# Robot vacuum cleaner that also mops

**Who and why**
- For homes with hard floors and low rugs, where people want daily cleaning without attending to it.
- Our brand sells it; a contract maker delivers it tested and packed. Our service centres swap parts but don't repair them.

**What it must do**
- Vacuum and wet-mop in one pass; map the rooms, also in the dark.
- Notice furniture that it touches, and stop at stairs.
- Sweep up to a wall on one side.
- Cross door sills of 18 mm, at 0.25 m/s or more on the flat.

**Targets**
- Volume: 60,000 a year.
- Body: at most 370 mm across (soft sweeping parts apart) and 110 mm high.
- Mass: at most 3.2 kg, with an empty tank.
- Dust 0.25 l, water 0.25 l.
- Suction: 3,500 Pa with the inlet closed.
- Supply: 14.4 V battery; 2 hours at the normal setting, at a mean draw of 22 W.

**Must fit our stations**
- It backs into the charging dock. Two sprung contacts (19 V, 1 A) touch it 43 mm to each side of the centre line, 66 mm above the floor, and may land 20 mm off sideways. The dock has an infrared beacon.
- The self-emptying station draws dust from a rear mouth about 18 mm wide and 21 mm high, centred 113.5 mm right of the centre line and 46 mm up.

**Care and safety**
- Emptying, filling, and changing filter and cloth need no tools; other wearing parts need a screwdriver at most.
- IEC 60335-2-2; any light source class 1.

**Cost**
- Shop price 299 euros; at most 95 euros from the maker, without dock.

The designer's answer:

## What the floor asks of it

I plan for 2.8 kg dry. With 0.28 kg of water the weight is 3.08 × 9.81 = 30 N. A full tank sits behind the axle and unloads the front, so each wheel then carries up to about 15 N; the mop takes a little of it.

On an 18 mm sill, a wheel of 34 mm radius has its load √(34² − 16²) = 30 mm from the edge. That takes 15 × 0.030 = 0.45 N m a wheel. Two hours at 22 W take 44 Wh.

## Four choices that set the layout

| Question | Taken | Weighed against it | What decides |
|---|---|---|---|
| Mapping in the dark | Spinning laser scanner, class 1 | Camera in the roof | The camera saves 17 mm of height but needs light. The scanner's cap ends at 98 mm, under the limit of 110 |
| Mop | Still plate, pressed by the robot's weight | Two spinning pads | Pads add two gearmotors, which would strain the 95 euros. The plate has 14 mm under the container; the height limit would add only 12 |
| Wheels | Sprung swing arms | Fixed axles | The belly is 11 mm up. On an 18 mm sill it rises by 7, and fixed wheels would hang |
| Dust and water | One container, drawn out at the rear | Dust bin through the roof, tank apart | A roof bin needs a second opening and seal above the electronics |

The body is round, 335 mm across, so it can turn on the spot beside furniture. The battery and main board lie in front, the roller between the wheels, and the fan behind the left wheel.

## Keeping the nose down

The full tank pulls back with 0.28 × 9.81 × 125 = 343 N mm about the axle. A steel block over the castor, 66 × 40 × 12 mm and 241 g, gives back 0.241 × 9.81 × 116 = 274 N mm. I estimate that the centre of mass then stays 3 mm ahead of the axle. Without the block it would move behind, and the castor would lose its grip on the floor. Even with the block, only 30 × 3 / 114 = 0.8 N stays on it. The balance must be worked out from weighed parts, and the block grow if need be.

## Wheels that reach down

Each arm swings on a 3 mm pin, 54 mm ahead of the axle. It drops 28 degrees, or 26 mm at the wheel. A spring of about 10 N pulls 40 mm above the pin, so it presses the wheel down with 10 × 40 / 54 = 7 N. That is less than the wheel's share of the weight, so the arm rests on its upper stop and the ride height is fixed.

| Drive | Gearing | Rated, peak at the output | What it gives |
|---|---|---|---|
| Wheel, brushed 370 motor | 4 × 4 × 4 = 64 | 0.22, 1.0 N m | 85 rpm, 0.30 m/s; the sill needs 0.45 N m |
| Roller, brushed 385 motor | 2.6 × 3 = 7.8 | 0.055, 0.3 N m | 2.8 N at the blade tips |
| Side brush, bought gearmotor | 50 | 0.04, 0.15 N m | 0.6 N at the bristle ends |

The last wheel mesh is the tight one. At 1.0 N m its teeth carry 1,000 / 16.8 = 60 N. Over 4.6 mm of face at module 0.7, with a form factor of about 0.3, that is 62 MPa, close to what acetal bears. The motor bridge therefore limits the current to 1.4 A. A sintered bush carries the shaft beside the wheel, and the gearbox lid carries its far end.

Acetal gears mesh with nylon ones throughout, so that like plastics don't rub.

## From floor to filter

The roller is 142 mm wide over its blades. Its housing floats about 5 mm upward on carpet, and a silicone bellows keeps the air path closed. Air enters the container, passes foam and a HEPA cassette, and only then reaches the bought 50 W fan, rated at 4,000 Pa. It leaves through foam and a grille on the left.

The side brush reaches 66 mm from a centre 104.5 mm to the right. That ends 3 mm past the body's side.

The dust room is 104 × 58 × 42 mm ahead of the filter, plus a channel of 59 × 22 × 42 mm to the station's port: 0.31 l gross. The tank has 7,090 mm² × 42 mm = 0.30 l, of which about 10 ml lie below the suction tube. A small pump feeds a trough and a felt wick, which shares the water among eight outlets.

## Touch, sills and stairs

The front half is a bumper with 3 mm of travel and two switches. Its lowest edge is 20 mm up, so an 18 mm sill passes beneath it and meets the sloped nose. Four sensors look down at the front and sides, and two switches tell when a wheel drops. Infrared modules at the front, right and rear sense obstacles and receive the dock's beacon.

No sensor looks down behind, so the control lets the robot back only over floor that it has crossed. It starts afresh whenever the robot has been lifted or switched on, as it can't feel a lift while off. Otherwise it could back off a stair and fall on someone.

## Pieces at 60,000 a year

This volume pays for moulds. They ask for about 0.6 degrees of draft, walls mostly between 1.5 and 3.3 mm, and gates out of sight where possible.

| Family | Material | Process | Why, and what it asks |
|---|---|---|---|
| Chassis, shell, plates, bumper | ABS | Injection moulding | Tough and cheap; slides form side openings |
| Wheel hoods and cases, roller gear case | PA6-GF30 | Injection moulding | Stiff seats for pins, bearing and motors |
| Gears, wheel lids, castor | Acetal, PA6 | Injection moulding | Run dry or greased |
| Container, tank cover, dust lid | Smoked PC | Injection moulding | Shows the level; the cover is welded on along a ridge |
| Bumper and rear windows | Dark acrylic | Injection moulding | Hide the infrared sensors |
| Tyres, brush arms, roller blade | TPE | Moulded over their cores | No glue; holes or bosses key brush arms and blade |
| Seals, bellows | EPDM, silicone | Compression moulding, die cutting | Soft lips |
| Charging contacts | Nickel-plated zinc | Die casting | Studs cast on |
| Counterweight | Zinc-plated steel | Sawn flat bar | No mould, only a drilling jig |
| Pivot plates | Galvanised steel | Stamping | Flat, two holes |

Motors, fan, scanner, pump, battery, bearings, filter and sensors are catalogue parts.

## Plugs that protect the sensors

One board serves everything. But for the speaker's, which matches those of the bumper and drop switches, plugs of different supplies differ in series or in their number of pins, so the dock's 19 V lead can't enter a sensor's socket. The wheel leads have slack for the swing. The pump connects through spring pins when the container slides home.

## Building and servicing it

1. The chassis takes castor, cliff sensors, counterweight and side brush motor.
2. The wheel modules and the roller module drop in from above.
3. Duct, fan, board and container follow.
4. The upper shell, with scanner and contacts, is screwed on from below. Its leads are plugged in through a hatch under the top plate.
5. Bumper, battery, side brush and mop come last.

The owner draws out the container, lifts the filter by a tab and peels off the cloth. Two pinch latches free the roller. The side brush has one screw and the battery cover two.

A wheel needs the bumper and upper shell off, and on the left the fan too. The shell's plugs lie under the top plate, where square hooks would lock them in. Its six hooks therefore slope by 0.7 mm over their 0.8 mm barbs, and let go when a screwdriver prises up the rim.

## Check against the brief

| Target | Verdict |
|---|---|
| 370 mm across, 110 high | Met: 335 and 98 |
| 3.2 kg dry | To be tested: 2.8 is planned |
| Dust and water, 0.25 l each | Met: 0.31 gross, 0.28 usable |
| 3,500 Pa | To be tested: the fan gives 4,000, leaks take some |
| 2 h at 22 W | To be tested: 14.4 × 3.2 / 22 = 2.1 h when new |
| 0.25 m/s | Met: 0.30 |
| 18 mm sill | Not shown: torque suffices, but a square approach asks for a friction of 30 / 16 = 1.9, and smooth rubber gives about 1. The treads must hook the edge, or the control take it at a slant; then to be tested |
| Sweeping to a wall | Reach met on the right, by 3 mm; holding the body that close to the wall is to be tested |
| Mapping in the dark | To be tested: the scanner brings its own light |
| Vacuum and mop in one pass | To be tested: the mop trails the roller. It can't lift, so with it on the control must keep off rugs |
| Furniture and stairs | Missed for furniture that meets only the turret cap; the rear half has no switch, so the control must go by encoders and scanner there; the rest to be tested, with stairs behind the robot left to the rule for backing. If that fails, a rear cliff sensor must be added |
| Dock | Met sideways: strips reach 28 mm to each side of the contact point. To be tested in depth: 20 mm off centre, the round shell puts one strip 11 mm further back than the other, which the dock's springs must take up |
| Emptying station | Mouth met over its frame: 17.8 × 21, of which about 15 × 18 is clear. Emptying to be tested, as the window behind the mouth is only 9.8 × 11; if it clogs, it must be widened |
| Care | Met for container, its filters, cloth, roller, side brush and battery, and for the wheels with a screwdriver, though they need the upper shell off. Missed for the castor, whose stem and axle are pressed in. It must become a snap-in unit that is levered out whole; its hold on sills is then to be tested |
| IEC 60335-2-2, class 1 | Scanner class 1; the infrared emitters' makers must still state theirs; appliance to be tested |
| 60,000 a year | Processes suit it: moulded and catalogue parts. Cavities, cycle times and supply are still to be worked out |
| 95 euros | Not costed; the still mop, brushed motors and single board serve it. The parts list must be priced before release |

One weak spot must go:
- The turret cap doesn't sense touch. As the wheels may slip, only their encoders and the scanner together tell that the robot is wedged under furniture. The cap must give on springs and trip a switch, which costs a lead, a socket on the board and wider gaps than today's 0.4 mm to the top plate and 1.1 mm to the spinning head.

These weak spots stay open:
- The castor has no seal against hair, so the snap-in unit must let it be pulled out.
- The battery has 5 % in hand, which ageing will use up. Cells of 3.5 Ah would give 2.3 h; the buyer must say up to what age 2 hours are due.
- The last wheel mesh needs a lower current limit or a wider face to ease its 62 MPa, and then an endurance test.

The model below still has the fixed cap and the pressed-in castor. Both changes hold up release, because the brief asks for them.

design.py (build123d, millimetres) builds the pieces and their assembly, and ends with product, the parts list, where each made piece names the folder of its shop programs. Its other words: bodies: what moves as one, the first standing still; joins: how the copies of a body hold; joints: a tree, each at 0 in the pose drawn; stops: copies that meet at the end of a range; couples: gears, screws, belts and cables; followers: pushed along until they touch; rolls: how it runs on the floor; springs: their two ends; cables: drawn only; order: each copy with the way it comes from, and how far; show: about six seconds of the product at work; along: threaded on before the wire is fixed; bends: pressed aside as the other moves; limbs: a latch, tab or flap that bends as part of its piece; yearly: how many are made in a year; spec: the ratings, loads, sizes and flows of such a product; drives: what moves each axis. Part 1 of 4:

FILE: design.py
"""Round robot vacuum and mop with a lidar, without its dock. The front is toward -y; the robot's left is +x."""
import math

from build123d import *


DRAFT = 0.6
WALL = 1.8
PILOT, CLEAR, BOSS = 2.3, 3.2, 5.6  # for ST2.9 screws in plastics
SMALL_PILOT, SMALL_CLEAR, SMALL_BOSS = 1.7, 2.4, 4.4  # for ST2.2
WEB_HALF = 1.3  # a web ties a boss to a wall close by

# Body
BODY_R = 167.5
FLOOR_Z, FLOOR_TOP, FLAT_R = 11, 14, 137
RIM_Z, NOSE_R, SKIRT_R, TAIL_R = 24.5, 148.5, 154.5, 161
NOSE_Z = 20.5
DECK_LOW, DECK_Z = 72, 74.5
RIDGE_R, RIDGE_Z = 156, 81
SHELL_Y, SHELL_R, SHELL_TOP_R, SHELL_EDGE_Z = 11, 163.5, 162.7, 25
PLATE_R, PLATE_LOW, PLATE_Z = 147, 78, 80.5
BAY_HALF, BAY_Z, BAY_END = 127.5, 61.2, 100.6
BAY_RIB_Y, RUNNER_X, RUNNER_Z, RUNNER_LAND = (60, 112), 18, 60.9, 6  # ribs and runners under the deck, over the container
POSTS = [(62, -121), (-62, -121), (143, 24), (-143, 24), (112, -84), (-84, 58), (-132, 58), (139, 68)]
POST_Z, SPIGOT = 45, 1.5  # posts and bosses stand so deep in tapered seats of the chassis
RIBS = [(-92, -23.4, 92, -23.4, 30), (-92, -38, 92, -38, 30), *[(x, -23.4, x, -52, 30) for x in (-45, -20, 20, 45)], (80, -23.4, 80, -60, 30), (-80, -23.4, -80, -52, 30),
        (42, -94, 42, -112, 34), (-48, -94, -48, -104, 34), (12, -94, 12, -101, 28), (-12, -94, -12, -101, 28), (42, -112, 59, -119, 34), (-48, -104, -60, -117.5, 34),
        (76, -88, 108, -84, 36), (62, -117, 72, -94, 36), (66, -119, 109, -87, 36), (114, -80, 122, -62, 26), (-80, 58, -67, 58, 40), (-84, 54, -84, 39, 40),
        (-84, 62, -84, 76, 40), (-128, 60, -122, 76, 40)]  # from x, y to x, y, and the top
PLATE_HOOKS = [(139, -22, 0), (-139, -22, 180), (30, 139, 90), (-30, 139, 90), (30, -139, 270), (-30, -139, 270)]
PLATE_CATCH_Z = DECK_LOW - 3
TIES, TIE_HALF, TIE_LOW = [(-69, 30), (-69, 90)], 2.4, 69  # cable ties through the deck
HATCH = (-69, -34, -104, -73)  # through it the leads of the shell are plugged in, before the top plate goes on
GRILLE_Y, GRILLE_Z, GRILLE_STEP, GRILLE_RISE, GRILLE_D, GRILLE_COLUMNS = 41, 36, 3.2, 6.6, 2.6, 14
CONTACT_X, CONTACT_Z, CONTACT_H, CONTACT_PEGS = (15, 71), 66, 5, (24, 62)
TAG_Y, TAG_T, TAG_X = 158.3, 0.5, 19  # the ring terminals: their seat, thickness and barrel
EYE_Z, EYE_DROP, EYE_SCREW, EYE_PEG, EYE_BACK = 67.5, 6.5, 22, 12, 26  # infrared modules: the lenses' height, how much lower behind the bumper, and depths from the face
EYES = [(0, -151, 270, EYE_DROP), (-127.5, -73, 180, EYE_DROP), (0, 159, 90, 0)]  # front, right (square to the wall) and rear: face, bearing, drop

# Bumper
BUMPER_END, BUMPER_R, BUMPER_TOP_R, BUMPER_WALL, BUMPER_TRAVEL = 5, 166.3, 163.6, 3.3, 3
WINDOW_Z, WINDOW_END, WINDOW_T = (43.5, 69), -15, 1.7
STRIP_Z, STRIP_END, STRIP_RUN_OUT = (28, 34.5), -17, 11
RETAINER_Z, RETAINER_SCREW_R, RETAINER_ANGLES = 20, 161.5, (188, 220, 252, 288, 320, 352)
LUG_X, LUG_Y = 152.4, (-10, -4)
BUMP_SWITCH_R, BUMP_SWITCH_BEARING, BUMP_SWITCH_Z = 151.3, 6, 27
BUMP_LEVER = (30, 7.9, 0.5)  # reach, slope against the bumper at rest, thickness: it switches after 1.4 mm of the travel
BUMP_SPRING_X, BUMP_SPRING_Y, BUMP_SPRING_Z = 65, (-147, -132), 34
CENTRING_X, CENTRING_Y, CENTRING_Z = (135.7, 162), -8, 38  # springs that bring the bumper back after a knock from the side

# Turret and buttons
LIDAR_Y, CAP_R, CAP_Z, SLOT_Z, CAP_SCREW_R = -41, 36.5, 98, (80.8, 90.5), 42
CAP_POSTS, CAP_POST = (270, 30, 150), 4.5
LIDAR_Z, LIDAR_TAIL, LIDAR_SCREWS = 60, -48, [(38, 15), (38, -15), (-38, 24), (-38, -24)]
BUTTON_X, BUTTON_Y, BUTTON_D, BUTTON_Z = 13, -100, 22, 81.5
BUTTON_PLAY, CLICK, BUTTON_LOW, BUTTON_SEAT = 0.3, 0.25, 75.5, 73.8  # over the switch; its stroke; the flange, and the recess that lets it tilt
BUTTON_TRAVEL = BUTTON_PLAY + CLICK
SURROUND_R = 12.5

# Wheel modules; u runs from the axle to the motor
WHEEL_R, TYRE_W, TREADS = 34, (-17.5, -1), 20
ARM_X, ARM_RISE, ARM_DROP = 116.5, 15, 28
PINION, WHEEL_TEETH, FINE, COARSE = 12, 48, 0.5, 0.7
SECOND_U = COARSE * (PINION + WHEEL_TEETH) / 2
FIRST_U = SECOND_U + FINE * (PINION + WHEEL_TEETH) / 2
MOTOR_U = FIRST_U + FINE * (PINION + WHEEL_TEETH) / 2
PIVOT_UV, LEVER_UV, ARM_SCREWS = (50, 22), (65, -15), [(-22, 0), (26, 19.2), (60, 0)]
CASE_H, LID_T, PIN_SEAT, PIN_PRESS = 13.4, 1.6, 2.08, 1.94  # the gears' pins lie shut in between blind holes in case and lid
GEAR_PIN, PIN_KNURL, CLUSTER_PIN = (2, 15), 1.6, (2, 14)
JOURNAL_D = 7.8  # the output gear's nylon shaft, with room to swell in its bush of 8
ARM_DOWELS, DOWEL_D = [(-13, -17.5), (57.6, 7)], 2.4
CASE_WEBS = (10, 13)  # from the two bosses beside the pinion to the wall, as radii about the motor
HOOD_X, HOOD_Y, HOOD_Z = (95.5, 135.8), (-58, 39.2), (21.5, 71.6)
HOOD_SCREWS = [(92, -46), (139.2, 5), (112, 42.6)]
SPRING_X, ANCHOR_Y, SPRING_SLOT = 124.5, 26, 3.7
DROP_SWITCH, DROP_SWITCH_Z = (106.1, -31.1), 60.6  # under the hood's roof
CAM_R, CAM_ANGLE, CAM_HALF, CAM_H = (38, 40), -73, 7, 4.3  # the arm's cam ramps the lever in, and holds it there through the last third of the drop
DROP_LEVER = (16, 12.5, 0.3)
SWITCH_T, SWITCH_PITCH, SWITCH_HINGE, SWITCH_SLOPES, SWITCH_PILOT = 5.8, 6.5, (-5.4, 5.3), (12.5, 2), 1.35  # a 13 x 6 microswitch; its lever's slopes when free and fully pressed

# Castor and side brush
CASTOR_Y, CASTOR_R, CASTOR_W, CASTOR_TRAIL, CASTOR_ROOF = -122, 9, 21, 8, 27
CASTOR_TOP, THRUST_WASHER = 43, (4.2, 8, 0.5)
FORK_R, FORK_Z = 22.6, 20  # the fork's rim lies inside its well, so that its cone takes a sill over from the nose
BRUSH_AT, BRUSH_TILT, BRUSH_LEAN, BRUSH_TURN = (-104.5, -86, 21), 2, 220, 186
BRUSH_ARM = [(14, -4.8), (25, -6.3), (33, -11.3), (40, -17)]  # the arm's middle line, from the brush's origin
TUFT_SLOPE, TUFT_LINE = 34, [(42.6, -18.2, 15), (46, -18.3, 0), (66, -17.65, 0)]
BRUSH_MOTOR, BRUSH_SCREWS, BRUSH_EAR_Z = (-87, -102.5), [(-122, -72), (-74, -116)], 29
BRUSH_HUB_R, BRUSH_FLANGE = 8, (13.5, -5.6, -4.1)

# Roller module
ROLLER_Y, ROLLER_Z, ROLLER_R, ROLLER_HALF, CORE_R, ROLLER_TWIST = 8, 19.5, 19.5, 71, 9, 24
SLEEVE_R, TUFT_PITCH, TUFT_D, TUFT_SEAT = 10.2, 10, 3, (8, 12)
TUNNEL_X, TUNNEL_R, TUNNEL_LOW = 77, 22.5, 8
FLOAT_Y, FLOAT_Z, FLOAT_X, FLOAT_RANGE, SADDLE_X, SADDLE_PITCH = -38, 36, 58, (-1, 6), 64, 7.5
ROLLER_LEAN, ROLLER_MODULE, ROLLER_TEETH = 28, 0.6, (39, 15, 54, 18)
CLUSTER_U = ROLLER_MODULE * sum(ROLLER_TEETH[:2]) / 2
ROLLER_MOTOR_U = CLUSTER_U + ROLLER_MODULE * sum(ROLLER_TEETH[2:]) / 2
GEARBOX_H, GEARBOX_SCREWS, GEARBOX_LUGS = 12.4, [(0, 17.5), (0, -17.5), (47, 0)], [(-17.5, 13), (33.5, 13)]
THROAT_HALF, THROAT_Y, THROAT_Z, CHIMNEY_Z = 27, 25.5, (38, 51), 55.8
FOLDS, FOLD_DEPTH, FOLD_T, COLLAR, TONGUE_Y, LIP_Y = 3, 4.5, 0.5, 1.2, (39.4, 40.7), 42.5  # the bellows
GUARD_HOOK_X, LEDGE_Z, GUARD_LATCH_X, LATCH_BRIDGE, CAP_POCKET, SCRAPER_Y = 45, 19, -85.4, 17.5, (12, 31.3), 26.5
BULKHEAD_Y, GUIDE_X, GUIDE_LEAD = (39.2, 41.6), -65.6, (3, 11.3)  # the chassis's wall before the container, and the one that its right side runs on, with its lead-in

# Air path, battery, board and sensors
FAN_AT, FAN_Z, FAN_R, FAN_SCREWS = (101, 70), 43.6, 28, [(78, 47), (126.9, 88.2)]
DUCT_SEAT, DUCT_TOP, OUTLET_Y, OUTLET_Z = HOOD_Z[0] - 1.4, 42.2, (51, 91), (25.2, 38.5)
OUTLET_X, OUTLET_SLANT, OUTLET_GAP, OUTLET_FOAM = 69.8, 8, 2.8, 4  # the container's rim is a wedge, which meets the gasket only in the last 9 mm of its way
NOZZLE_X, NOZZLE_Y = 133, (42, 58)
DIFFUSER_Y, DIFFUSER_Z, DIFFUSER_X, EXHAUST_FOAM = (40.3, 62.2), (31, 70), 146, 6
BATTERY_X, BATTERY_Y, BATTERY_SIZE, WELL_HALF, WELL_Z = 7, -73.2, (135, 38, 20), (68.1, 19.8), 35.4
BATTERY_SCREWS, BATTERY_SOCKET = [(35, -97.5), (-35, -49)], (62, -79)
WEIGHT_HALF, WEIGHT_Y, WEIGHT_Z, WEIGHT_SCREWS = 33, (-136, -96), (33, 45), [(26, -104), (-26, -104)]  # it keeps the castor down when the tank is full
WEIGHT_HOLES = (9, 3.3)  # round the castor's stem, and for the screws
BOARD_Z, BOARD_T, BOARD_HALF, BOARD_Y = 50, 1.6, 70, (-122, -50)
BOARD_SCREWS = [(52, -66), (-52, -66), (0, -88), (42, -112), (-48, -104)]
PLUGS = {"battery": (55.5, -80.5, 90), "left wheel": (65.5, -59, 90), "left drop": (65.5, -69.5, 90), "left cliff": (65.5, -92.5, 90),
         "fan": (55, -54.8, 0), "roller": (43.1, -54.8, 0), "pump": (43.8, -62, 0), "mop": (-57.5, -101.3, 0),
         "right wheel": (-65.5, -65, 90), "right drop": (-65.5, -75.5, 90), "right cliff": (-65.5, -84, 90), "side brush": (-65.5, -93, 90),
         "speaker": (-57, -75.5, 90), "rear eye": (-57, -85, 90), "contacts": (-57, -94.8, 90), "right eye": (-48.5, -90.5, 90), "lidar": (-48.5, -79, 90), "front eye": (-40, -79.5, 90),
         "right front cliff": (-12, -117.5, 0), "right bumper": (-3.5, -117.5, 0), "left bumper": (13.5, -117.5, 0), "left front cliff": (22, -117.5, 0)}
JST_PITCH = {"ZH": 1.5, "PH": 2, "XH": 2.5, "XA": 2.5, "VH": 3.96}
PLUG_SERIES = dict.fromkeys(PLUGS, "PH") | {"battery": "VH", "contacts": "XA", "roller": "XH", "side brush": "XH", "pump": "ZH", "lidar": "ZH"}
CLIFFS, CLIFF_Z, CLIFF_EAR = [(38, -130, 0), (-38, -130, 180), (141, -21, 90), (-141, -21, 90)], 26, 12.5
SPEAKER_AT, HALL_AT, HALL_SIZE = (-106, 61), (-77, 67), (6, 12, 4)

# Container and mop
BIN_Z, BIN_R, BIN_FRONT, BIN_HALF, BIN_WING, BIN_SIDE = (FLOOR_TOP + 0.2, 58.5), 161.3, 42, 66, 102, 125
BIN_FLOOR, BIN_TOP = BIN_Z[0] + 2.4, BIN_Z[1] + 2.2
BIN_STEP_Z, BIN_STEP, BIN_RIBS = 31, 0.5, (50, 62, 74, 106, 118, 134)
CHANNEL_Y, PORT_X, PORT_Y, PORT_Z = 78, (-122.4, -104.6), 92, (35.5, 56.5)
LATCH_HALF, LATCH_Y, LATCH_Z, LATCH_TRAVEL = 18.1, (146.8, 157.9), 26, 3
BARB_HALF, BARB_Y, BARB_SLANT, LATCH_PLAY = 14.6, 160.2, 0.45, 0.1  # its corners bear on the shell at both sides of the rear window, and its slant draws the container home
FOOT_HALF, FOOT_Y, FOOT_Z = 35, 141, 4
FOOT_RAMP, WELD_RIDGE = 17, 0.4
HINGE_Y, HINGE_X, HINGE_R, LID_SWING = 39.3, (27, 30, 46, 49), 2.2, 133  # the dust lid's hinges: the edges of their lugs
CATCH_X, CATCH_Y, CATCH_Z = 66.4, (76, 96), (43.5, 47.5)  # its catch, and the heights of its end and of its bearing edge
FILL_AT, PUMP_AT, DRIP_AT, TUBE_Z, PINS_X, PINS_Z = (-55, 125), (82, 116), (70, 128.5), 54.5, 81.5, 54.5
HOSE_BEND, SUCTION_X, GROMMET_X = 10, 49, (62.2, 64)
FILTER_X, FILTER_Y, FILTER_TOP, FILTER_RIM, FILTER_KEY_X = (40, 63.05), (45, 100.8), 54.3, 3, 56
SPIGOT_Z, SPIGOT_INSET, SEAL_CREST, FLAP_Z = 54.8, 2.6, 57, (36, 54.3)
MOP_HALF, MOP_FRONT, MOP_R, MOP_Z = 137, 41, 160, 3
PAD_T = 4  # the robot's weight squeezes its pile by 1 mm
STIRRUPS = [(90, 110.4, 0.2, 0), (48, 133, 6.5, 0.7)]  # under the container, for the mop's tongues: x, front edge, the tongue's free length before it, and its barb
STIRRUP_L, TONGUE_HALF, TONGUE_Z, MOP_SLIDE = 3.6, 6, (11.7, 13.5), 6
WICK_Y, WICK_SIZE, OUTLETS, MAGNET, MOP_TOP = 53, (220, 6, 2), range(-105, 106, 30), (6, 3), 10.2
TAPES, TAPE_SIZE = [(-112, 80), (-25, 95), (25, 95), (112, 80)], (16, 40, 0.8)


# ---------------------------------------------------------------- outlines and features
def sin(angle):
    return math.sin(math.radians(angle))


def cos(angle):
    return math.cos(math.radians(angle))


def polar(r, angle):
    return r * cos(angle), r * sin(angle)


def outline(*corners):
    """A flat face through corners (x, y), or (x, y, radius) where one is rounded."""
    points = [Vector(*c[:2]) for c in corners]
    face = Face(Wire.make_polygon(points))
    if face.normal_at().Z < 0:
        face = Face(Wire.make_polygon(points[::-1]))
    for radius in {c[2] for c in corners if len(c) > 2 and c[2]}:
        spots = [p for p, c in zip(points, corners) if c[2:] == (radius,)]
        face = face.fillet_2d(radius, [v for v in face.vertices() if any((Vector(v) - p).length < 1e-5 for p in spots)])
    return face


def oblong(x0, x1, y0, y1, r=0):
    return outline((x0, y0, r), (x1, y0, r), (x1, y1, r), (x0, y1, r))


def disc(x, y, d):
    return Face(Wire.make_circle(d / 2, Plane((x, y, 0))))


def hull(*circles):
    """The face inside a band stretched round circles (x, y, r), given anticlockwise."""
    normals = [math.degrees(math.atan2(b[1] - a[1], b[0] - a[0]) - math.acos((a[2] - b[2]) / math.dist(a[:2], b[:2])))
               for a, b in zip(circles, circles[1:] + circles[:1])]
    edges = []
    for k, (circle, after) in enumerate(zip(circles, circles[1:] + circles[:1])):
        on = lambda c, angle: Vector(c[:2]) + Vector(polar(c[2], angle))
        start, sweep = normals[k - 1], (normals[k] - normals[k - 1]) % 360
        edges.append(Edge.make_three_point_arc(*(on(circle, start + f * sweep) for f in (0, 0.5, 1))))
        edges.append(Edge.make_line(on(circle, normals[k]), on(after, normals[k])))
    return Face(Wire(edges))


def straight(face, z0, z1, on=Plane.XY):
    return on * Solid.extrude(Pos(0, 0, z0) * face, (0, 0, z1 - z0))


def drafted(face, z0, z1, angle=DRAFT, on=Plane.XY):
    """An extrusion that has the face's size at z0 and narrows toward z1."""
    solid = Solid.extrude_taper(face, (0, 0, abs(z1 - z0)), angle)
    return on * (Pos(0, 0, z0) * (solid if z1 > z0 else solid.mirror(Plane.XY)))


def rod(x, y, d, z0, z1, on=Plane.XY):
    return on * Solid.make_cylinder(d / 2, abs(z1 - z0), Plane((x, y, min(z0, z1))))


def peg(x, y, d, z0, z1, angle=DRAFT, on=Plane.XY):
    """A round boss or cored hole, d across at z0, that narrows toward z1."""
    tip = d / 2 - abs(z1 - z0) * math.tan(math.radians(angle))
    return on * Solid.make_cone(d / 2, tip, abs(z1 - z0), Plane((x, y, z0), z_dir=(0, 0, z1 - z0)))


def turned(*corners, at=(0, 0), start=90, arc=360):
    """A revolve of the corners (r, z) about an upright axis."""
    return Pos(*at) * Rot(0, 0, start) * Solid.revolve(Plane.XZ * outline(*corners), arc, Axis.Z)


def common(a, b):
    return Part(a.solids()) & b


def put(*solids):
    add([s for shape in solids for s in shape.solids()])


def cut(*solids):
    add([s for shape in solids for s in shape.solids()], mode=Mode.SUBTRACT)


def keep(solid):
    add(solid, mode=Mode.INTERSECT)


def both(points):
    return [(side * p[0], *p[1:]) for p in points for side in (1, -1)]


def spot(x, y, angle, z=0):
    return Pos(x, y, z) * Rot(0, 0, angle)


SIDE = Plane.YZ  # outlines in (y, z), extruded along x
FRONT = Plane.XZ  # outlines in (x, z), extruded toward the front, -y
UP = Rot(180, 0, 0)  # turns a piece over, as a screw that is driven from below


def gear(module, teeth, shift=0.0, turn=0.0, backlash=0.07):
    """An involute spur gear's outline, 20 degrees, with a tooth at the angle turn."""
    pitch = module * teeth / 2
    base, tip, root = pitch * cos(20), pitch + module * (1 + shift), pitch - module * (1.25 - shift)
    involute = lambda r: math.sqrt((r / base) ** 2 - 1) - math.acos(base / r)
    thick = module * (math.pi / 2 + 2 * shift * math.tan(math.radians(20))) - backlash
    half = lambda r: math.degrees(thick / 2 / pitch + involute(pitch) - involute(max(r, base)))
    radii, edges = (root, (root + tip) / 2, tip), []
    for k in range(teeth):
        angle = turn + 360 * k / teeth
        rising, falling = ([polar(r, angle + side * half(r)) for r in radii] for side in (-1, 1))
        edges += [Edge.make_three_point_arc(*rising), Edge.make_line(rising[2], falling[2]), Edge.make_three_point_arc(*falling[::-1]),
                  Edge.make_line(falling[0], polar(root, angle + 360 / teeth - half(root)))]
    return Face(Wire(edges))


def hook(root, catch, ramp=0.0, width=6, thick=1.3, barb=0.8):
    """A snap arm from the height root, its face on x = 0; the barb points to +x and bears at the height catch. With a ramp it lets go under a pull."""
    way = math.copysign(1, catch - root)
    crest, tip = catch + ramp * way, catch + (ramp + 2.4) * way
    section = outline((-0.15 - thick, root), (-0.15, root), (0, catch), (barb, crest), (barb, crest + 0.5 * way), (-0.2, tip), (0.15 - thick, tip))
    return common(straight(section, -width, width, FRONT), drafted(oblong(-5, 5, -width / 2, width / 2), root, tip + way))


def flatted(d, z0, z1):
    """A motor's shaft where it has its flat, or the bore that fits it."""
    return straight((disc(0, 0, d) & oblong(-d, d / 2 - 0.4, -d, d)).face(), z0, z1)


def switch_places(x, y, angle, z):
    """A microswitch on the left, lying at the height z with its lever forward and outward, and its twin on the right."""
    return [spot(x, y, angle, z + SWITCH_T) * UP, spot(-x, y, 180 - angle, z)]


def switch_hole(place, which):
    return tuple((place * Pos(which * SWITCH_PITCH / 2, 0)).position)[:2]


def behind(eye, depth):
    x, y, bearing, _ = eye
    return x - depth * cos(bearing), y - depth * sin(bearing)


def arm_frame(side):
    return Plane((side * ARM_X, 0, WHEEL_R), (0, -cos(ARM_RISE), sin(ARM_RISE)), (side, 0, 0))


_, PIVOT_Y, PIVOT_Z = arm_frame(1).from_local_coords(PIVOT_UV)
_, LEVER_Y, LEVER_Z = arm_frame(1).from_local_coords(LEVER_UV)
ROLLER_FRAME = Plane((TUNNEL_X, ROLLER_Y, ROLLER_Z), (0, -sin(ROLLER_LEAN), cos(ROLLER_LEAN)), (1, 0, 0))
BRUSH_FRAME = Pos(BRUSH_AT) * Rot(0, 0, BRUSH_LEAN) * Rot(0, BRUSH_TILT, 0) * Rot(0, 0, BRUSH_TURN - BRUSH_LEAN)
LUG_UV = [tuple(ROLLER_FRAME.to_local_coords(Vector(TUNNEL_X, y, z)))[:2] for y, z in GEARBOX_LUGS]
CUPS = [(*p, POST_Z) for p in POSTS] + [(*p, HOOD_Z[0]) for p in both(HOOD_SCREWS) + FAN_SCREWS]
SADDLE_SCREWS = both([(SADDLE_X, FLOAT_Y + k * SADDLE_PITCH) for k in (1, -1)])
SADDLE_TOP = FLOAT_Z + 2.6
CLIFF_SCREWS = [(x + CLIFF_EAR * cos(a), y + CLIFF_EAR * sin(a)) for x, y, a in CLIFFS]
CAP_SCREWS = [(CAP_SCREW_R * cos(a), LIDAR_Y + CAP_SCREW_R * sin(a)) for a in (45, 135, 225, 315)]
EYE_SCREWS = [(*behind(eye, EYE_SCREW), DECK_LOW + 1.9 - eye[3]) for eye in EYES]
OUTLET_FRAME = Plane(spot(OUTLET_X, sum(OUTLET_Y) / 2, -OUTLET_SLANT) * Pos(0, -sum(OUTLET_Y) / 2) * SIDE.location)
RETAINER_SCREWS = [polar(RETAINER_SCREW_R, a) for a in RETAINER_ANGLES]
BUMP_SWITCH = polar(BUMP_SWITCH_R, 270 + BUMP_SWITCH_BEARING)
BUMP_SWITCHES, DROP_SWITCHES = switch_places(*BUMP_SWITCH, BUMP_SWITCH_BEARING, BUMP_SWITCH_Z), switch_places(-DROP_SWITCH[0], DROP_SWITCH[1], -90, DROP_SWITCH_Z)[::-1]


# ---------------------------------------------------------------- chassis
def pan(inset):
    """The chassis pan, solid, with its skin moved in by inset."""
    z = FLOOR_Z + inset
    nose = turned((0, z), (FLAT_R - inset / 3, z), (NOSE_R - 0.1 - inset, NOSE_Z + inset / 2), (NOSE_R - inset, RIM_Z + inset), (0, RIM_Z + inset))
    tail = turned((0, z), (FLAT_R - inset / 3, z), (TAIL_R - 0.1 - inset, 19.5 + inset * 0.7), (TAIL_R - inset, RIM_Z + inset), (0, RIM_Z + inset), start=270)
    ahead = straight(oblong(-170, 170, -170, SHELL_Y + 4), 0, 40)
    behind = drafted(oblong(-170, 170, SHELL_Y + inset, BAY_END + 2 * inset), 30, 0)
    return common(nose, ahead) + common(tail, behind)


def duct_outline(inset=0.0):
    corner = lambda y: tuple(OUTLET_FRAME.from_local_coords((y, 0, OUTLET_GAP + 3)))[:2]
    return hull((*corner(OUTLET_Y[1] + 3.5), 3 - inset), (*corner(OUTLET_Y[0] - 3.5), 3 - inset), (*FAN_AT, 22 - inset))


def battery_outline(grow=0.0):
    return oblong(BATTERY_X - WELL_HALF[0] - grow, BATTERY_X + WELL_HALF[0] + grow, BATTERY_Y - WELL_HALF[1] - grow, BATTERY_Y + WELL_HALF[1] + grow, 1.2 + grow)


def chassis_wells(grow=0.0):
    """The rooms that open downward."""
    low, g = FLOOR_Z - 1, grow
    wells = [drafted(battery_outline(g), low, WELL_Z + g),
             turned((0, low), (24.5 + g, low), (23.6 + g, 18), (23.4 + g, CASTOR_ROOF + g), (0, CASTOR_ROOF + g), at=(0, CASTOR_Y)),
             turned((0, low), (43 + g, low), (28, 19.8 + g), (19, BRUSH_AT[2] + g), (0, BRUSH_AT[2] + g), at=BRUSH_AT[:2]),
             drafted(oblong(-92.5 - g, 93.5 + g, -22 - g, 38.4 + g, 2), low, FLOOR_TOP + 0.2 - g)]
    wells += [drafted(oblong(*sorted((s * (HOOD_X[0] + 1.6 - g), s * (HOOD_X[1] - 1.6 + g))), -51 - g, HOOD_Y[1] - 1.6 + g, 1), low, HOOD_Z[0] + 0.2 - g) for s in (1, -1)]
    wells += [peg(x, y, 7.1 + 2 * g, low, z - SPIGOT - 2 + g) for x, y, z in CUPS]
    wells += [peg(x, y, 11 + 2 * g, low, 17 + g) for x, y in BATTERY_SCREWS]
    wells += [spot(*c) * drafted(oblong(-8.3 - g, 8.3 + g, -3.3 - g, 3.3 + g, 0.5), low, CLIFF_Z + 0.2 - g) for c in CLIFFS]
    return wells


def bumper_spring_pegs():
    return [peg(x, BUMP_SPRING_Z, 4, -BUMP_SPRING_Y[1] - 0.5, -BUMP_SPRING_Y[1] + 9, 2, FRONT) for x in (BUMP_SPRING_X, -BUMP_SPRING_X)]


def throat_outline(grow=0.0):
    return oblong(-THROAT_HALF - grow, THROAT_HALF + grow, THROAT_Z[0] - grow, THROAT_Z[1] + grow, 3 + grow)


def bellows_slot(grow):
    """The bellows' collar slides down into it."""
    half, low = THROAT_HALF + grow, THROAT_Z[0] - grow
    return outline((-half, low, 3 + grow), (half, low, 3 + grow), (half + 0.3, 62), (-half - 0.3, 62))


def bay_ramp():
    """Leads the container's nose up onto the floor."""
    return straight(outline((BAY_END - 9, FLOOR_TOP + 0.2), (BAY_END + 0.5, FLOOR_Z + 0.9), (BAY_END + 0.5, FLOOR_TOP + 0.2)), -BAY_HALF + 20, BIN_HALF + 4, SIDE)


def hall_outline(grow=0.0):
    return oblong(-HALL_SIZE[0] / 2 - grow, HALL_SIZE[0] / 2 + grow, -HALL_SIZE[1] / 2 - grow, HALL_SIZE[1] / 2 + grow, 0.5 + grow)


def lug_notch(side):
    """The way of a lug of the bumper. A push from the side drives the lug back along the slanted flank."""
    front, rear, inner = LUG_Y[0], LUG_Y[1] + BUMPER_TRAVEL, LUG_X - BUMPER_TRAVEL
    return outline(*[(side * x, y) for x, y in ((162, front), (LUG_X + 1, front), (inner, front + 1 + BUMPER_TRAVEL), (inner, rear), (162, rear))])


def make_chassis():
    low, coaming, (wall0, wall1), (flare, lead) = FLOOR_Z, HOOD_Z[0], BULKHEAD_Y, GUIDE_LEAD
    with BuildPart() as inside:  # all that stands in the pan
        put(drafted(battery_outline(WALL), low, WELL_Z + WALL),
            turned((0, low), (26, low), (25.4, 18), (25.2, CASTOR_ROOF + 2), (4.2, CASTOR_ROOF + 2), (4, CASTOR_TOP), (0, CASTOR_TOP), at=(0, CASTOR_Y)),
            turned((0, low), (45, low), (28.7, 21.7), (19.2, BRUSH_AT[2] + 2), (0, BRUSH_AT[2] + 2), at=BRUSH_AT[:2]),
            *[drafted(oblong(*sorted((s * (HOOD_X[0] - 0.3), s * (HOOD_X[1] + 0.3))), -52.9, HOOD_Y[1] + 0.3, 2), low, coaming) for s in (1, -1)],
            drafted(duct_outline(-0.1), low, DUCT_SEAT) - drafted(duct_outline(1.6), coaming + 0.1, low - 1))
        put(*[peg(x, y, 10.6, low, z) for x, y, z in CUPS],
            *[peg(x, y, 14.4, low, 18.8) for x, y in BATTERY_SCREWS],
            *[spot(*c) * drafted(oblong(-9.8, 9.8, -4.8, 4.8, 1.5), low, CLIFF_Z) for c in CLIFFS])
        put(*[peg(x, y, BOSS + 0.6, low, BOARD_Z) for x, y in BOARD_SCREWS],
            *[peg(x, y, BOSS + 0.4, low, SADDLE_TOP) for x, y in SADDLE_SCREWS],
            *[peg(x, y, BOSS + 0.4, low, 27) for x, y in BATTERY_SCREWS], *[peg(x, y, BOSS + 0.6, low, BRUSH_EAR_Z) for x, y in BRUSH_SCREWS],
            *[peg(x, y, SMALL_BOSS + 0.3, low, CLIFF_Z) for x, y in CLIFF_SCREWS], *[peg(x, y, BOSS + 0.6, low, WEIGHT_Z[0]) for x, y in WEIGHT_SCREWS])
        put(*[spot(*c) * drafted(oblong(9, CLIFF_EAR - 1, -WEB_HALF, WEB_HALF), low, CLIFF_Z) for c in CLIFFS])
        for s in (1, -1):
            put(drafted(oblong(s * SADDLE_X - 1.5, s * SADDLE_X + 1.5, FLOAT_Y - SADDLE_PITCH, FLOAT_Y + SADDLE_PITCH), low, SADDLE_TOP),
                drafted(oblong(s * FLOAT_X - 4, s * FLOAT_X + 4, -26, -24), low, FLOAT_Z - 4 + 14 * sin(FLOAT_RANGE[0])),  # lower stop of the roller housing
                drafted(oblong(s * HOOD_X[1] - 1.2, s * HOOD_X[1] + 1.2, CLIFFS[2][1] - 9.5, CLIFFS[2][1] + 15), low, coaming),
                *[peg(*switch_hole(BUMP_SWITCHES[s < 0], k), 4.2, RIM_Z - 1, BUMP_SWITCH_Z) for k in (1, -1)],
                drafted(oblong(s * BUMP_SPRING_X - 4.5, s * BUMP_SPRING_X + 4.5, BUMP_SPRING_Y[1] - 0.2, BUMP_SPRING_Y[1] + 2.2), low, BUMP_SPRING_Z + 4.5))
        put(drafted(outline((GUIDE_X - 2.6, wall0), (73.5, wall0), (73.5, wall1), (GUIDE_X, wall1), (GUIDE_X, 77.3 - lead), (GUIDE_X - flare, 77.3), (-BAY_HALF - 2, 77.3), (-BAY_HALF - 2, 74.9),
                            (GUIDE_X - flare - 2, 74.9), (GUIDE_X - 2.6, 77 - lead)), low, DECK_LOW - 0.3),
            *[spot(0, CASTOR_Y, a) * drafted(oblong(-20, 20, -0.8, 0.8), CASTOR_ROOF + 1, WEIGHT_Z[0]) for a in (0, 90)],
            drafted(oblong(PINS_X - 7.4, 123, BAY_END - 2.6, BAY_END - 0.2), low, PINS_Z + 4),
            peg(*SPEAKER_AT, 23, low, FLOOR_TOP + 4), Pos(*HALL_AT) * drafted(hall_outline(1.3), low, FLOOR_TOP + 2.5))
        put(*[spot(x0, y0, math.degrees(math.atan2(y1 - y0, x1 - x0))) * drafted(oblong(0, math.hypot(x1 - x0, y1 - y0), -1, 1), low, top) for x0, y0, x1, y1, top in RIBS])
        cut(straight(bellows_slot(COLLAR), -38, -43, FRONT), straight(bellows_slot(3.3), -TONGUE_Y[1], -43, FRONT), drafted(oblong(-HINGE_X[3] - 1.5, HINGE_X[3] + 1.5, 30, 45), BAY_Z, BIN_Z[1] - 3.8))
        cut(drafted(oblong(-135, 52, 30, 80), DECK_LOW, BAY_Z - 1), drafted(oblong(55.5, 71, 30, 50), DECK_LOW, 65),  # the deck closes this gate over the fan's and pump's wires
            rod(*SPEAKER_AT, 20.2, FLOOR_TOP, 20), Pos(*HALL_AT) * straight(hall_outline(0.1), FLOOR_TOP, 20),
            drafted(oblong(PINS_X - 5.2, PINS_X + 5.2, BAY_END - 4, BAY_END + 1), PINS_Z + 5, PINS_Z - 4),
            *[straight(outline((FLOAT_Y - 2.6, FLOAT_Z - 2.5, 2.5), (FLOAT_Y + 2.6, FLOAT_Z - 2.5, 2.5), (FLOAT_Y + 2.7, 42), (FLOAT_Y - 2.7, 42)), s * (SADDLE_X - 3), s * (SADDLE_X + 3), SIDE) for s in (1, -1)])
        keep(pan(1) + straight(oblong(-170, 170, -170, 170), RIM_Z - 0.5, DECK_LOW))
    with BuildPart() as chassis:
        put(pan(0))
        cut(pan(FLOOR_TOP - FLOOR_Z))
        put(common(turned((NOSE_R - 1, RIM_Z - 2), (SKIRT_R - 0.1, RIM_Z - 2), (SKIRT_R, RIM_Z), (NOSE_R - 1, RIM_Z)), straight(oblong(-170, 170, -170, SHELL_Y + 1), 0, 40)),
            *[straight(oblong(*sorted((s * 150, s * 158.5)), LUG_Y[0] - 3.5, LUG_Y[1] + BUMPER_TRAVEL + 3.5, 1), RIM_Z - 2, RIM_Z) for s in (1, -1)],
            *[common(turned((TAIL_R - 2, RIM_Z - 1), (TAIL_R - 0.05, RIM_Z - 1), (TAIL_R - 0.2, 33), (TAIL_R - 1.8, 33)), drafted(oblong(*sorted((s * BAY_HALF, s * 170)), 16, BAY_END), 23, 34)) for s in (1, -1)])
        cut(*[drafted(oblong(*sorted((s * HOOD_X[0], s * (HOOD_X[1] + 0.2))), HOOD_Y[0] - 0.4, -40), 26, coaming) for s in (1, -1)],
            *[straight(lug_notch(s), 20, 26) for s in (1, -1)],
            drafted(oblong(-BAY_HALF, 0, 77.5, 110), 30, FLOOR_TOP), bay_ramp())  # the container's way
        put(inside.part, *bumper_spring_pegs(), *[rod(*switch_hole(place, 1), 1.9, BUMP_SWITCH_Z - 1, BUMP_SWITCH_Z + 4) for place in BUMP_SWITCHES])
        cut(*chassis_wells(), drafted(hull((*BRUSH_AT[:2], 15.3), (*BRUSH_MOTOR, 13.3)), 26, BRUSH_AT[2] + 2))
        cut(*[peg(x, y, 7.1, z, z - SPIGOT, 20) for x, y, z in CUPS])
        cut(*[rod(x, y, CLEAR, z - 5, z + 1) for x, y, z in CUPS], *[rod(x, y, PILOT, WEIGHT_Z[0] - 9, WEIGHT_Z[0]) for x, y in WEIGHT_SCREWS],
            *[peg(x, y, 3.2, low, WEIGHT_Z[0] - 10.5) for x, y in WEIGHT_SCREWS],
            *[rod(x, y, PILOT, BOARD_Z - 9.5, BOARD_Z) for x, y in BOARD_SCREWS],
            *[peg(x, y, 3.4, low, BOARD_Z - 11) for x, y in BOARD_SCREWS],
            *[rod(x, y, PILOT, SADDLE_TOP - 10, SADDLE_TOP) for x, y in SADDLE_SCREWS],
            *[peg(x, y, 3.2, low, SADDLE_TOP - 11.5) for x, y in SADDLE_SCREWS],
            *[rod(x, y, PILOT, 16, 28) for x, y in BATTERY_SCREWS], *[peg(x, y, PILOT + 0.1, BRUSH_EAR_Z, 10) for x, y in BRUSH_SCREWS],
            *[rod(x, y, SMALL_PILOT, CLIFF_Z - 6.5, CLIFF_Z) for x, y in CLIFF_SCREWS],
            rod(0, CASTOR_Y, 4.15, 20, CASTOR_TOP), rod(*BRUSH_AT[:2], 13, 20, 25),
            *[rod(*switch_hole(place, -1), SWITCH_PILOT, RIM_Z - 3, BUMP_SWITCH_Z) for place in BUMP_SWITCHES],
            Pos(*BATTERY_SOCKET) * straight(oblong(-19, 12, -7.5, 7.5, 1), WELL_Z - 1, WELL_Z + 3),  # the battery's plug comes down through here with the pack
            *[rod(SPEAKER_AT[0] + r * cos(a), SPEAKER_AT[1] + r * sin(a), 3, 10, 14) for r, a in [(0, 0)] + [(5.5, a) for a in range(0, 360, 60)]])
    return chassis.part


def make_battery_cover():
    with BuildPart() as cover:
        put(straight(battery_outline(-0.3), FLOOR_Z, FLOOR_TOP), *[peg(x, y, 10.4, FLOOR_Z, 17) for x, y in BATTERY_SCREWS])
        cut(straight(oblong(-60, 60, BATTERY_Y - BATTERY_SIZE[1] / 2 - 0.2, BATTERY_Y + BATTERY_SIZE[1] / 2 + 0.2), FLOOR_TOP, 18),
            *[peg(x, y, 6.4, FLOOR_Z, 15.2) for x, y in BATTERY_SCREWS], *[rod(x, y, CLEAR, 14, 18) for x, y in BATTERY_SCREWS])
    return cover.part


def make_battery_pad():  # 2 mm foam
    with BuildPart() as pad:
        with BuildSketch():
            RectangleRounded(70, 30, 3)
        extrude(amount=2)
    return pad.part


def make_counterweight():
    with BuildPart() as weight:
        put(straight(oblong(-WEIGHT_HALF, WEIGHT_HALF, *WEIGHT_Y), *WEIGHT_Z))
        cut(rod(0, CASTOR_Y, WEIGHT_HOLES[0], *WEIGHT_Z), *[rod(x, y, WEIGHT_HOLES[1], *WEIGHT_Z) for x, y in WEIGHT_SCREWS])
    return weight.part


# ---------------------------------------------------------------- upper shell and what it carries
def shell_r(z):
    return SHELL_R + (SHELL_TOP_R - SHELL_R) * (z - SHELL_EDGE_Z) / (78.6 - SHELL_EDGE_Z)


def shell_wall():
    return turned((shell_r(55) - 2, 55), (shell_r(55), 55), (shell_r(76), 76), (shell_r(76) - 2, 76), start=270)


def shell_room():
    drum = turned((0, 20), (SKIRT_R - 2.3, 20), (SKIRT_R - 3, DECK_LOW), (0, DECK_LOW))
    tail = turned((0, 20), (shell_r(20) - 2, 20), (shell_r(77.6) - 2, 77.8), (RIDGE_R + 0.4, 78.8), (151, 75.7),
                  (150.9, DECK_LOW), (0, DECK_LOW), start=270)
    return drum + common(tail, drafted(oblong(-170, 170, SHELL_Y + 2, 170), 19, 85))


def shell_notches():
    """Openings at the shell's lower edge: the container's bay, and ways for the bumper's switches and springs."""
    bay = outline((-147, 24), (147, 24), (BAY_HALF + 0.5, 33.5), (BAY_HALF, BAY_Z, 4), (-BAY_HALF, BAY_Z, 4), (-BAY_HALF - 0.5, 33.5))
    return [straight(bay, -64, -200, FRONT),
            *[drafted(oblong(x - 8.5, x + 8.5, -160, -140), 24, BUMP_SWITCH_Z + 8) for x in (BUMP_SWITCH[0], -BUMP_SWITCH[0])],
            *[drafted(oblong(x - 5.5, x + 5.5, -150, -128), 24, BUMP_SPRING_Z + 6) for x in (BUMP_SPRING_X, -BUMP_SPRING_X)],
            *[drafted(oblong(s * SKIRT_R - 6, s * SKIRT_R + 6, CENTRING_Y - 5, CENTRING_Y + 7), 24, CENTRING_Z + 4.5) for s in (1, -1)]]


def grille_holes():
    return [rod(GRILLE_Y + k * GRILLE_STEP, GRILLE_Z + (row + k % 2 / 2) * GRILLE_RISE, GRILLE_D, math.sqrt(159 ** 2 - (GRILLE_Y + k * GRILLE_STEP + 1.3) ** 2), 166, SIDE)
            for k in range(GRILLE_COLUMNS) for row in range(6 - k % 2)]


def contact_outline(side=1, grow=0.0):
    r = CONTACT_H / 2
    return hull(*[(side * x, CONTACT_Z, r + grow) for x in (CONTACT_X[0] + r, CONTACT_X[1] - r)])


def rear_window_outline(grow=0.0):
    return oblong(-12.5 - grow, 12.5 + grow, 63.4 - grow, 71.6 + grow, 1.5)


def rear_openings():
    """The rear window's opening, and the contacts' seats with their peg holes."""
    seats = [straight(contact_outline(s, 0.1), -130, -168, FRONT) - rod(0, 0, 2 * 162.4, 50, 80) for s in (1, -1)]
    holes = [rod(s * x, CONTACT_Z, d, -math.sqrt(159 ** 2 - x ** 2), -167, FRONT) for x, d in zip(CONTACT_PEGS, (3.5, 2.5)) for s in (1, -1)]
    return [straight(rear_window_outline(0.05), -159.6, -168, FRONT), *seats, *holes]


def eye_openings():
    """The skirt's windows for the front and the right infrared module; the bar between them keeps the emitter's light from the receiver."""
    panes = lambda middle: [oblong(*sorted((middle + s * 0.75, middle + s * 9)), EYE_Z - EYE_DROP - 4.5, EYE_Z - EYE_DROP + 4.5) for s in (1, -1)]
    return [straight(pane, 150, 168, FRONT) for pane in panes(EYES[0][0])], [straight(pane, -126, -168, SIDE) for pane in panes(EYES[1][1])]


def runner(x, top):
    """Holds the container's nose down, so that its heavy tail can't sink and draw the latch out of the shell. It has a lead-in from the rib behind it."""
    front, rear = sum(TONGUE_Y) / 2, BAY_RIB_Y[0] + 0.6
    section = outline((front, RUNNER_Z), (front + RUNNER_LAND, RUNNER_Z), (rear, BAY_Z + 0.2), (rear, top), (front, top))
    return common(straight(section, x - 1, x + 1, SIDE), drafted(oblong(x - 0.65, x + 0.65, front - 1, rear + 1), top, RUNNER_Z - 1))

def make_upper_shell():
    lidar_screws = [(x, LIDAR_Y + y) for x, y in LIDAR_SCREWS]
    buttons = both([(BUTTON_X, BUTTON_Y)])
    with BuildPart() as shell:
        put(common(turned((0, SHELL_EDGE_Z), (SHELL_R, SHELL_EDGE_Z), (shell_r(79.8), 79.8, 1.6), (RIDGE_R, RIDGE_Z, 3), (149, 77), (148.9, DECK_Z), (0, DECK_Z), start=270),
                   drafted(oblong(-170, 170, SHELL_Y, 170), 24, 85)),
            turned((0, SHELL_EDGE_Z), (SKIRT_R, SHELL_EDGE_Z), (SKIRT_R - 0.7, DECK_Z), (0, DECK_Z)))
        cut(shell_room())
        top = DECK_LOW + 0.5  # bosses and ribs
        roof = turned((0, 30), (160, 30), (160, 78.6), (RIDGE_R + 0.4, 79.3), (150.4, 76), (150.3, top), (0, top), start=270)
        put(*[common(peg(x, y, BOSS + 0.7, 80, POST_Z - SPIGOT), roof) for x, y in POSTS],
            *[peg(x, y, BOSS + 0.4, top, LIDAR_Z + 6) for x, y in lidar_screws], *[peg(x, y, SMALL_BOSS, top, 68.5) for x, y in CAP_SCREWS],
            *[peg(x, y, 7, top, 67) for x, y in buttons], *[peg(*behind(eye, EYE_PEG), 2.4, DECK_LOW - eye[3], DECK_LOW - eye[3] - 2.5) for eye in EYES],
            *[peg(*behind(eye, depth), d, top, DECK_LOW - EYE_DROP) for eye in EYES[:2] for depth, d in ((EYE_SCREW, 7.8), (EYE_PEG, 4.2))],
            *[drafted(outline(*[(s * (CONTACT_PEGS[0] + x), TAG_Y + y) for x, y in ((-4, -0.14), (4, -0.14), (4, 1.2), (-4, 2.3))]), 79, BAY_Z + 0.3) for s in (1, -1)],  # flat seats of the ring terminals
            drafted(oblong(-20, 20, TONGUE_Y[0] - 0.1, TONGUE_Y[1] + 0.1), top, THROAT_Z[1] + COLLAR + 0.1),  # keeps the bellows in its slot
            *[spot(*h) * drafted(oblong(0.1, 1.7, -4, 4), top, PLATE_CATCH_Z) for h in PLATE_HOOKS],
            drafted(oblong(-51, -49, ROLLER_Y - 3, ROLLER_Y + 6), top, 46.9),  # upper stop of the roller housing
            *[drafted(oblong(-60, 60, y, y + 1.3), top, BAY_Z) for y in BAY_RIB_Y], *[runner(x, top) for x in (RUNNER_X, -RUNNER_X)])  # these hold the container down
        cut(*[pane for eye in eye_openings() for pane in eye])
        cut(*shell_notches(), *rear_openings())
        cut(*grille_holes())
        cut(rod(0, LIDAR_Y, 66, 70, 76), straight(oblong(*HATCH, 4), 70, 76), *[rod(x, y, d, z, 76) for x, y in buttons for d, z in ((4.3, 60), (BUTTON_D + 2.7, BUTTON_SEAT))],
            *[rod(x, y, PILOT, POST_Z - SPIGOT, POST_Z + 7.5) for x, y in POSTS], *[peg(x, y, 3.4, DECK_Z, POST_Z + 9) for x, y in POSTS if math.hypot(x, y) < 150],
            *[peg(x, y, PILOT + 0.1, POST_Z - SPIGOT, 68, 0.5) for x, y in POSTS if math.hypot(x, y) >= 150],
            *[rod(x, y, PILOT, 60, 76) for x, y in lidar_screws], *[rod(x, y, SMALL_PILOT, 60, 76) for x, y in CAP_SCREWS],
            *[rod(x, y, SMALL_CLEAR, 60, 76) for x, y, _ in EYE_SCREWS], *[peg(x, y, 4.9, DECK_Z, z) for x, y, z in EYE_SCREWS],
            *[Pos(x + s * (TIE_HALF + 1), y) * straight(oblong(-1, 1, -1.8, 1.8), 70, 76) for x, y in TIES for s in (1, -1)],
            *[spot(*h) * straight(oblong(-2.5, 0.08, -3.4, 3.4), 71, 76) for h in PLATE_HOOKS])
    return shell.part


def surround_outline(grow=0.0):
    return hull((-BUTTON_X, BUTTON_Y, SURROUND_R + grow), (BUTTON_X, BUTTON_Y, SURROUND_R + grow))


def make_top_plate():
    with BuildPart() as plate:
        put(turned((0, PLATE_LOW), (PLATE_R, PLATE_LOW), (PLATE_R - 0.1, PLATE_Z, 1.6), (0, PLATE_Z)))
        for r, angles in ((141, range(0, 360, 45)), (95, (0, 45, 90, 135, 180, 225, 315)), (40, (45, 135))):  # feet on the deck
            put(*[Rot(0, 0, a) * drafted(oblong(r - 0.6, r + 0.6, -8, 8), PLATE_LOW + 0.1, DECK_Z) for a in angles if (r, a) != (141, 90)])
        put(*[spot(*h) * hook(PLATE_LOW, PLATE_CATCH_Z - 0.05, ramp=0.7) for h in PLATE_HOOKS])  # they let go when the plate is prised up
        cut(rod(0, LIDAR_Y, 76, 70, 82), straight(surround_outline(0.2), 70, 82))
    return plate.part


def cap_windows():
    """The slot all round, less the posts, which flare into its edges."""
    z0, z1 = SLOT_Z
    slot = turned((33, z0 + 0.2), (38, z0 - 0.1), (38, z1 + 0.1), (33, z1 - 0.2), start=270)
    post = oblong(-CAP_POST / 2 - 3, CAP_POST / 2 + 3, z0 - 1, z1 + 1) - [oblong(*sorted((s * CAP_POST / 2, s * 20)), z0 - 0.15, z1 + 0.15, 3) for s in (1, -1)]
    return Part([slot]) - [Rot(0, 0, a) * straight(post.face(), 28, 42, SIDE) for a in CAP_POSTS]


def make_turret_cap():
    ears = [(x, y - LIDAR_Y) for x, y in CAP_SCREWS]
    with BuildPart() as cap:
        put(turned((34.4, DECK_Z), (37.7, DECK_Z), (37.6, PLATE_Z), (CAP_R + 0.1, PLATE_Z), (CAP_R - 0.15, CAP_Z, 4), (0, CAP_Z), (0, CAP_Z - 2), (34.1, CAP_Z - 2, 2), start=270))
        put(*[straight(hull((0.91 * x, 0.91 * y, 3.2), (x, y, 3.2)), DECK_Z, DECK_Z + 1.6) for x, y in ears])
        cut(cap_windows(), *[rod(x, y, SMALL_CLEAR, 70, 78) for x, y in ears])
        put(*[Rot(0, 0, a) * drafted(oblong(31.1, 35.2, -1.6, 1.6), CAP_Z - 1.5, DECK_Z) for a in CAP_POSTS])  # ribs behind the posts take a knock
    return cap.part


def make_button_surround():
    with BuildPart() as surround:
        put(drafted(surround_outline(1.4), DECK_Z, PLATE_LOW - 0.05, 1), drafted(surround_outline(), PLATE_LOW - 0.1, PLATE_Z, 1))
        cut(drafted(surround_outline(-0.1), DECK_Z, 76.6, 1), *[peg(x, BUTTON_Y, BUTTON_D + 0.5, 76, 81) for x in (BUTTON_X, -BUTTON_X)])
    return surround.part


def make_button():
    r, low, tip = BUTTON_D / 2, BUTTON_LOW, BOARD_Z + BOARD_T + 7 + BUTTON_PLAY
    with BuildPart() as button:
        put(turned((0, BUTTON_Z), (r - 0.05, BUTTON_Z, 0.6), (r, 76.58), (r + 1, 76.58), (r + 1, low), (r - 1.2, low), (r - 1.4, BUTTON_Z - 1.5),
                   (2.05, BUTTON_Z - 1.5), (1.85, tip), (0, tip)))
    return button.part


def contact_casting(studs):
    """The contact, with studs that reach so far through the shell's wall."""
    r, wall, (inner, outer) = CONTACT_H / 2, shell_r(CONTACT_Z) - 2, CONTACT_PEGS
    with BuildPart() as contact:
        put(turned((162.4, CONTACT_Z - r - 0.1), (164.3, CONTACT_Z - r - 0.1, 1.2), (164.3, CONTACT_Z + r + 0.1, 1.2), (162.4, CONTACT_Z + r + 0.1), start=50, arc=45))
        keep(straight(contact_outline(), -130, -168, FRONT))
        put(*[rod(x, CONTACT_Z, d, -y, -math.sqrt(163.2 ** 2 - x ** 2), FRONT)  # the inner stud has a shoulder for the ring terminal
              for x, d, y in ((inner, 3.4, TAG_Y), (inner, 2.4, TAG_Y - TAG_T - studs), (outer, 2.4, math.sqrt(wall ** 2 - outer ** 2) - studs))])
    return contact.part


def make_charging_contact():
    wall = shell_r(CONTACT_Z) - 2.04
    heads = turned((wall - 1.2, 60), (wall, 60), (wall, 72), (wall - 1.2, 72), start=50, arc=45)
    with BuildPart() as contact:
        put(contact_casting(0.65), rod(CONTACT_PEGS[0], CONTACT_Z, 3.8, TAG_T - TAG_Y, TAG_T + 1.2 - TAG_Y, FRONT),
            common(rod(CONTACT_PEGS[1], CONTACT_Z, 3.8, -130, -168, FRONT), heads))  # the studs, peened over
    return contact.part


def make_rear_window():
    with BuildPart() as window:
        put(shell_wall())
        keep(straight(rear_window_outline(), -150, -168, FRONT))
    return window.part


# ---------------------------------------------------------------- bumper
def bumper_r(z):
    return BUMPER_R + (BUMPER_TOP_R - BUMPER_R) * (z - STRIP_Z[0]) / (79 - STRIP_Z[0])


def bumper_room(grow=0.0):
    inner = lambda z: bumper_r(z) - BUMPER_WALL + grow
    return turned((0, 20), (inner(20), 20), (inner(77.4), 77.4 + grow), (RIDGE_R + 0.3, 78.4 + grow), (151 - grow, DECK_Z + 0.1 + grow), (0, DECK_Z + 0.1 + grow))


def window_band(depth, gap=0.0):
    """The window's shape, so deep below the bumper's face; gap widens it to its recess."""
    z0, z1, end = WINDOW_Z[0] - gap, WINDOW_Z[1] + gap, WINDOW_END + gap
    out = 3 * gap
    band = turned((bumper_r(z0) - depth, z0 + 0.09), (bumper_r(z0) + out, z0), (bumper_r(z1) + out, z1), (bumper_r(z1) - depth, z1 - 0.09))
    return common(band, straight(outline((-200, z0 - 0.1), (end, z0 - 0.1, 8), (end, z1 + 0.1, 8), (-200, z1 + 0.1)), -200, 200, SIDE))


def bumper_eye_holes():
    """Centred on the lenses, with room for the beams over the bumper's whole travel."""
    z = EYE_Z - EYE_DROP
    right = [-math.sqrt(r ** 2 - (EYES[1][1] + dy) ** 2) for r, dy in ((bumper_r(z), 9), (bumper_r(z) - BUMPER_WALL, -12))]
    return [straight(oblong(-12, 12, z - 6.5, z + 6.5, 1), 159, 170, FRONT), straight(oblong(*right, z - 6.5, z + 6.5, 1), 50, 170, FRONT) - bumper_room(-0.5)]


def make_bumper():
    with BuildPart() as bumper:
        put(turned((0, RIM_Z), (BUMPER_R - 0.6, RIM_Z), (BUMPER_R, STRIP_Z[0] - 1.5), (BUMPER_R, STRIP_Z[0]), (bumper_r(79.8), 79.8, 1.6), (RIDGE_R, RIDGE_Z, 3), (149.5, 77),
                   (149.4, DECK_Z - 1), (0, DECK_Z - 1)))
        keep(drafted(oblong(-180, 180, -180, BUMPER_END), RIM_Z, 85))
        cut(bumper_room())
        ribs = [drafted(oblong(x + k - 1, x + k + 1, -170, BUMP_SPRING_Y[0] + 0.4), 79, BUMP_SPRING_Z - 4, 0.5) for x in (BUMP_SPRING_X, -BUMP_SPRING_X) for k in (2.4, -2.4)]
        ribs += [peg(x, y, SMALL_BOSS + 0.9, 79, RIM_Z, 0.5) for x, y in RETAINER_SCREWS]
        ribs += [drafted(oblong(*sorted((s * (CENTRING_X[1] - 1.6), s * 170)), CENTRING_Y + k - 0.9, CENTRING_Y + k + 0.9), 70, CENTRING_Z - 3.5, 0.5) for s in (1, -1) for k in (3.9, -3.9)]
        put(*[common(rib, bumper_room(0.6)) for rib in ribs])
        ramp = [(164, STRIP_END + 0.1), (BODY_R - 0.8, STRIP_END + 0.1), (BUMPER_R - 0.3, STRIP_END + STRIP_RUN_OUT), (164, STRIP_END + STRIP_RUN_OUT)]
        put(*[drafted(outline(*[(s * x, y) for x, y in ramp]), STRIP_Z[0] - 1.5, STRIP_Z[1], 1.5) for s in (1, -1)])  # the strip's ends run out in these
        cut(window_band(WINDOW_T + 0.05, 0.1), *bumper_eye_holes(), *[peg(x, y, SMALL_PILOT + 0.05, RIM_Z, RIM_Z + 12) for x, y in RETAINER_SCREWS])
    return bumper.part


def make_bumper_window():
    with BuildPart() as window:
        put(window_band(WINDOW_T))
    return window.part


def make_bumper_strip():  # its grain is left to the mould's texture
    z0, z1 = STRIP_Z
    with BuildPart() as strip:
        put(turned((bumper_r(z0), z0), (BODY_R, z0), (BODY_R - 0.1, z1, 0.5), (bumper_r(z1), z1)))
        keep(straight(oblong(-180, 180, -180, STRIP_END), 20, 40))
    return strip.part


def make_bumper_retainer():
    z0, z1, inner = RETAINER_Z, RETAINER_Z + 2.2, NOSE_R + BUMPER_TRAVEL  # its inner edge lands on the chassis and takes the knock
    lug = [(157, LUG_Y[0]), (LUG_X + 1.2, LUG_Y[0]), (LUG_X, LUG_Y[0] + 1.2), (LUG_X, LUG_Y[1]), (157, LUG_Y[1])]
    with BuildPart() as retainer:
        put(turned((inner, z0), (161.5, z0), (165.2, z1, 1.5), (165.5, RIM_Z), (163.6, RIM_Z), (163.3, z1 + 0.8), (161.5, z1), (inner, z1)))
        keep(drafted(oblong(-180, 180, -180, BUMPER_END - 0.5), RIM_Z + 0.1, z0 - 1))
        put(*[rod(x, y, 6.6, z1 - 0.1, RIM_Z) for x, y in RETAINER_SCREWS],
            *[straight(outline(*[(s * x, y) for x, y in lug]), z1 - 0.1, RIM_Z) for s in (1, -1)])  # lugs that run in the chassis's notches
        cut(*[rod(x, y, 4.6, z0 - 1, z1 + 0.8) for x, y in RETAINER_SCREWS], *[rod(x, y, SMALL_CLEAR, z0, 26) for x, y in RETAINER_SCREWS])
    return retainer.part


def arm_outline(inset=0.0):
    return hull((0, 0, 20 - inset), (MOTOR_U, 0, 14 - inset))


def lever_outline():
    return hull((*LEVER_UV, 3.5), (MOTOR_U + 5, -9, 4))
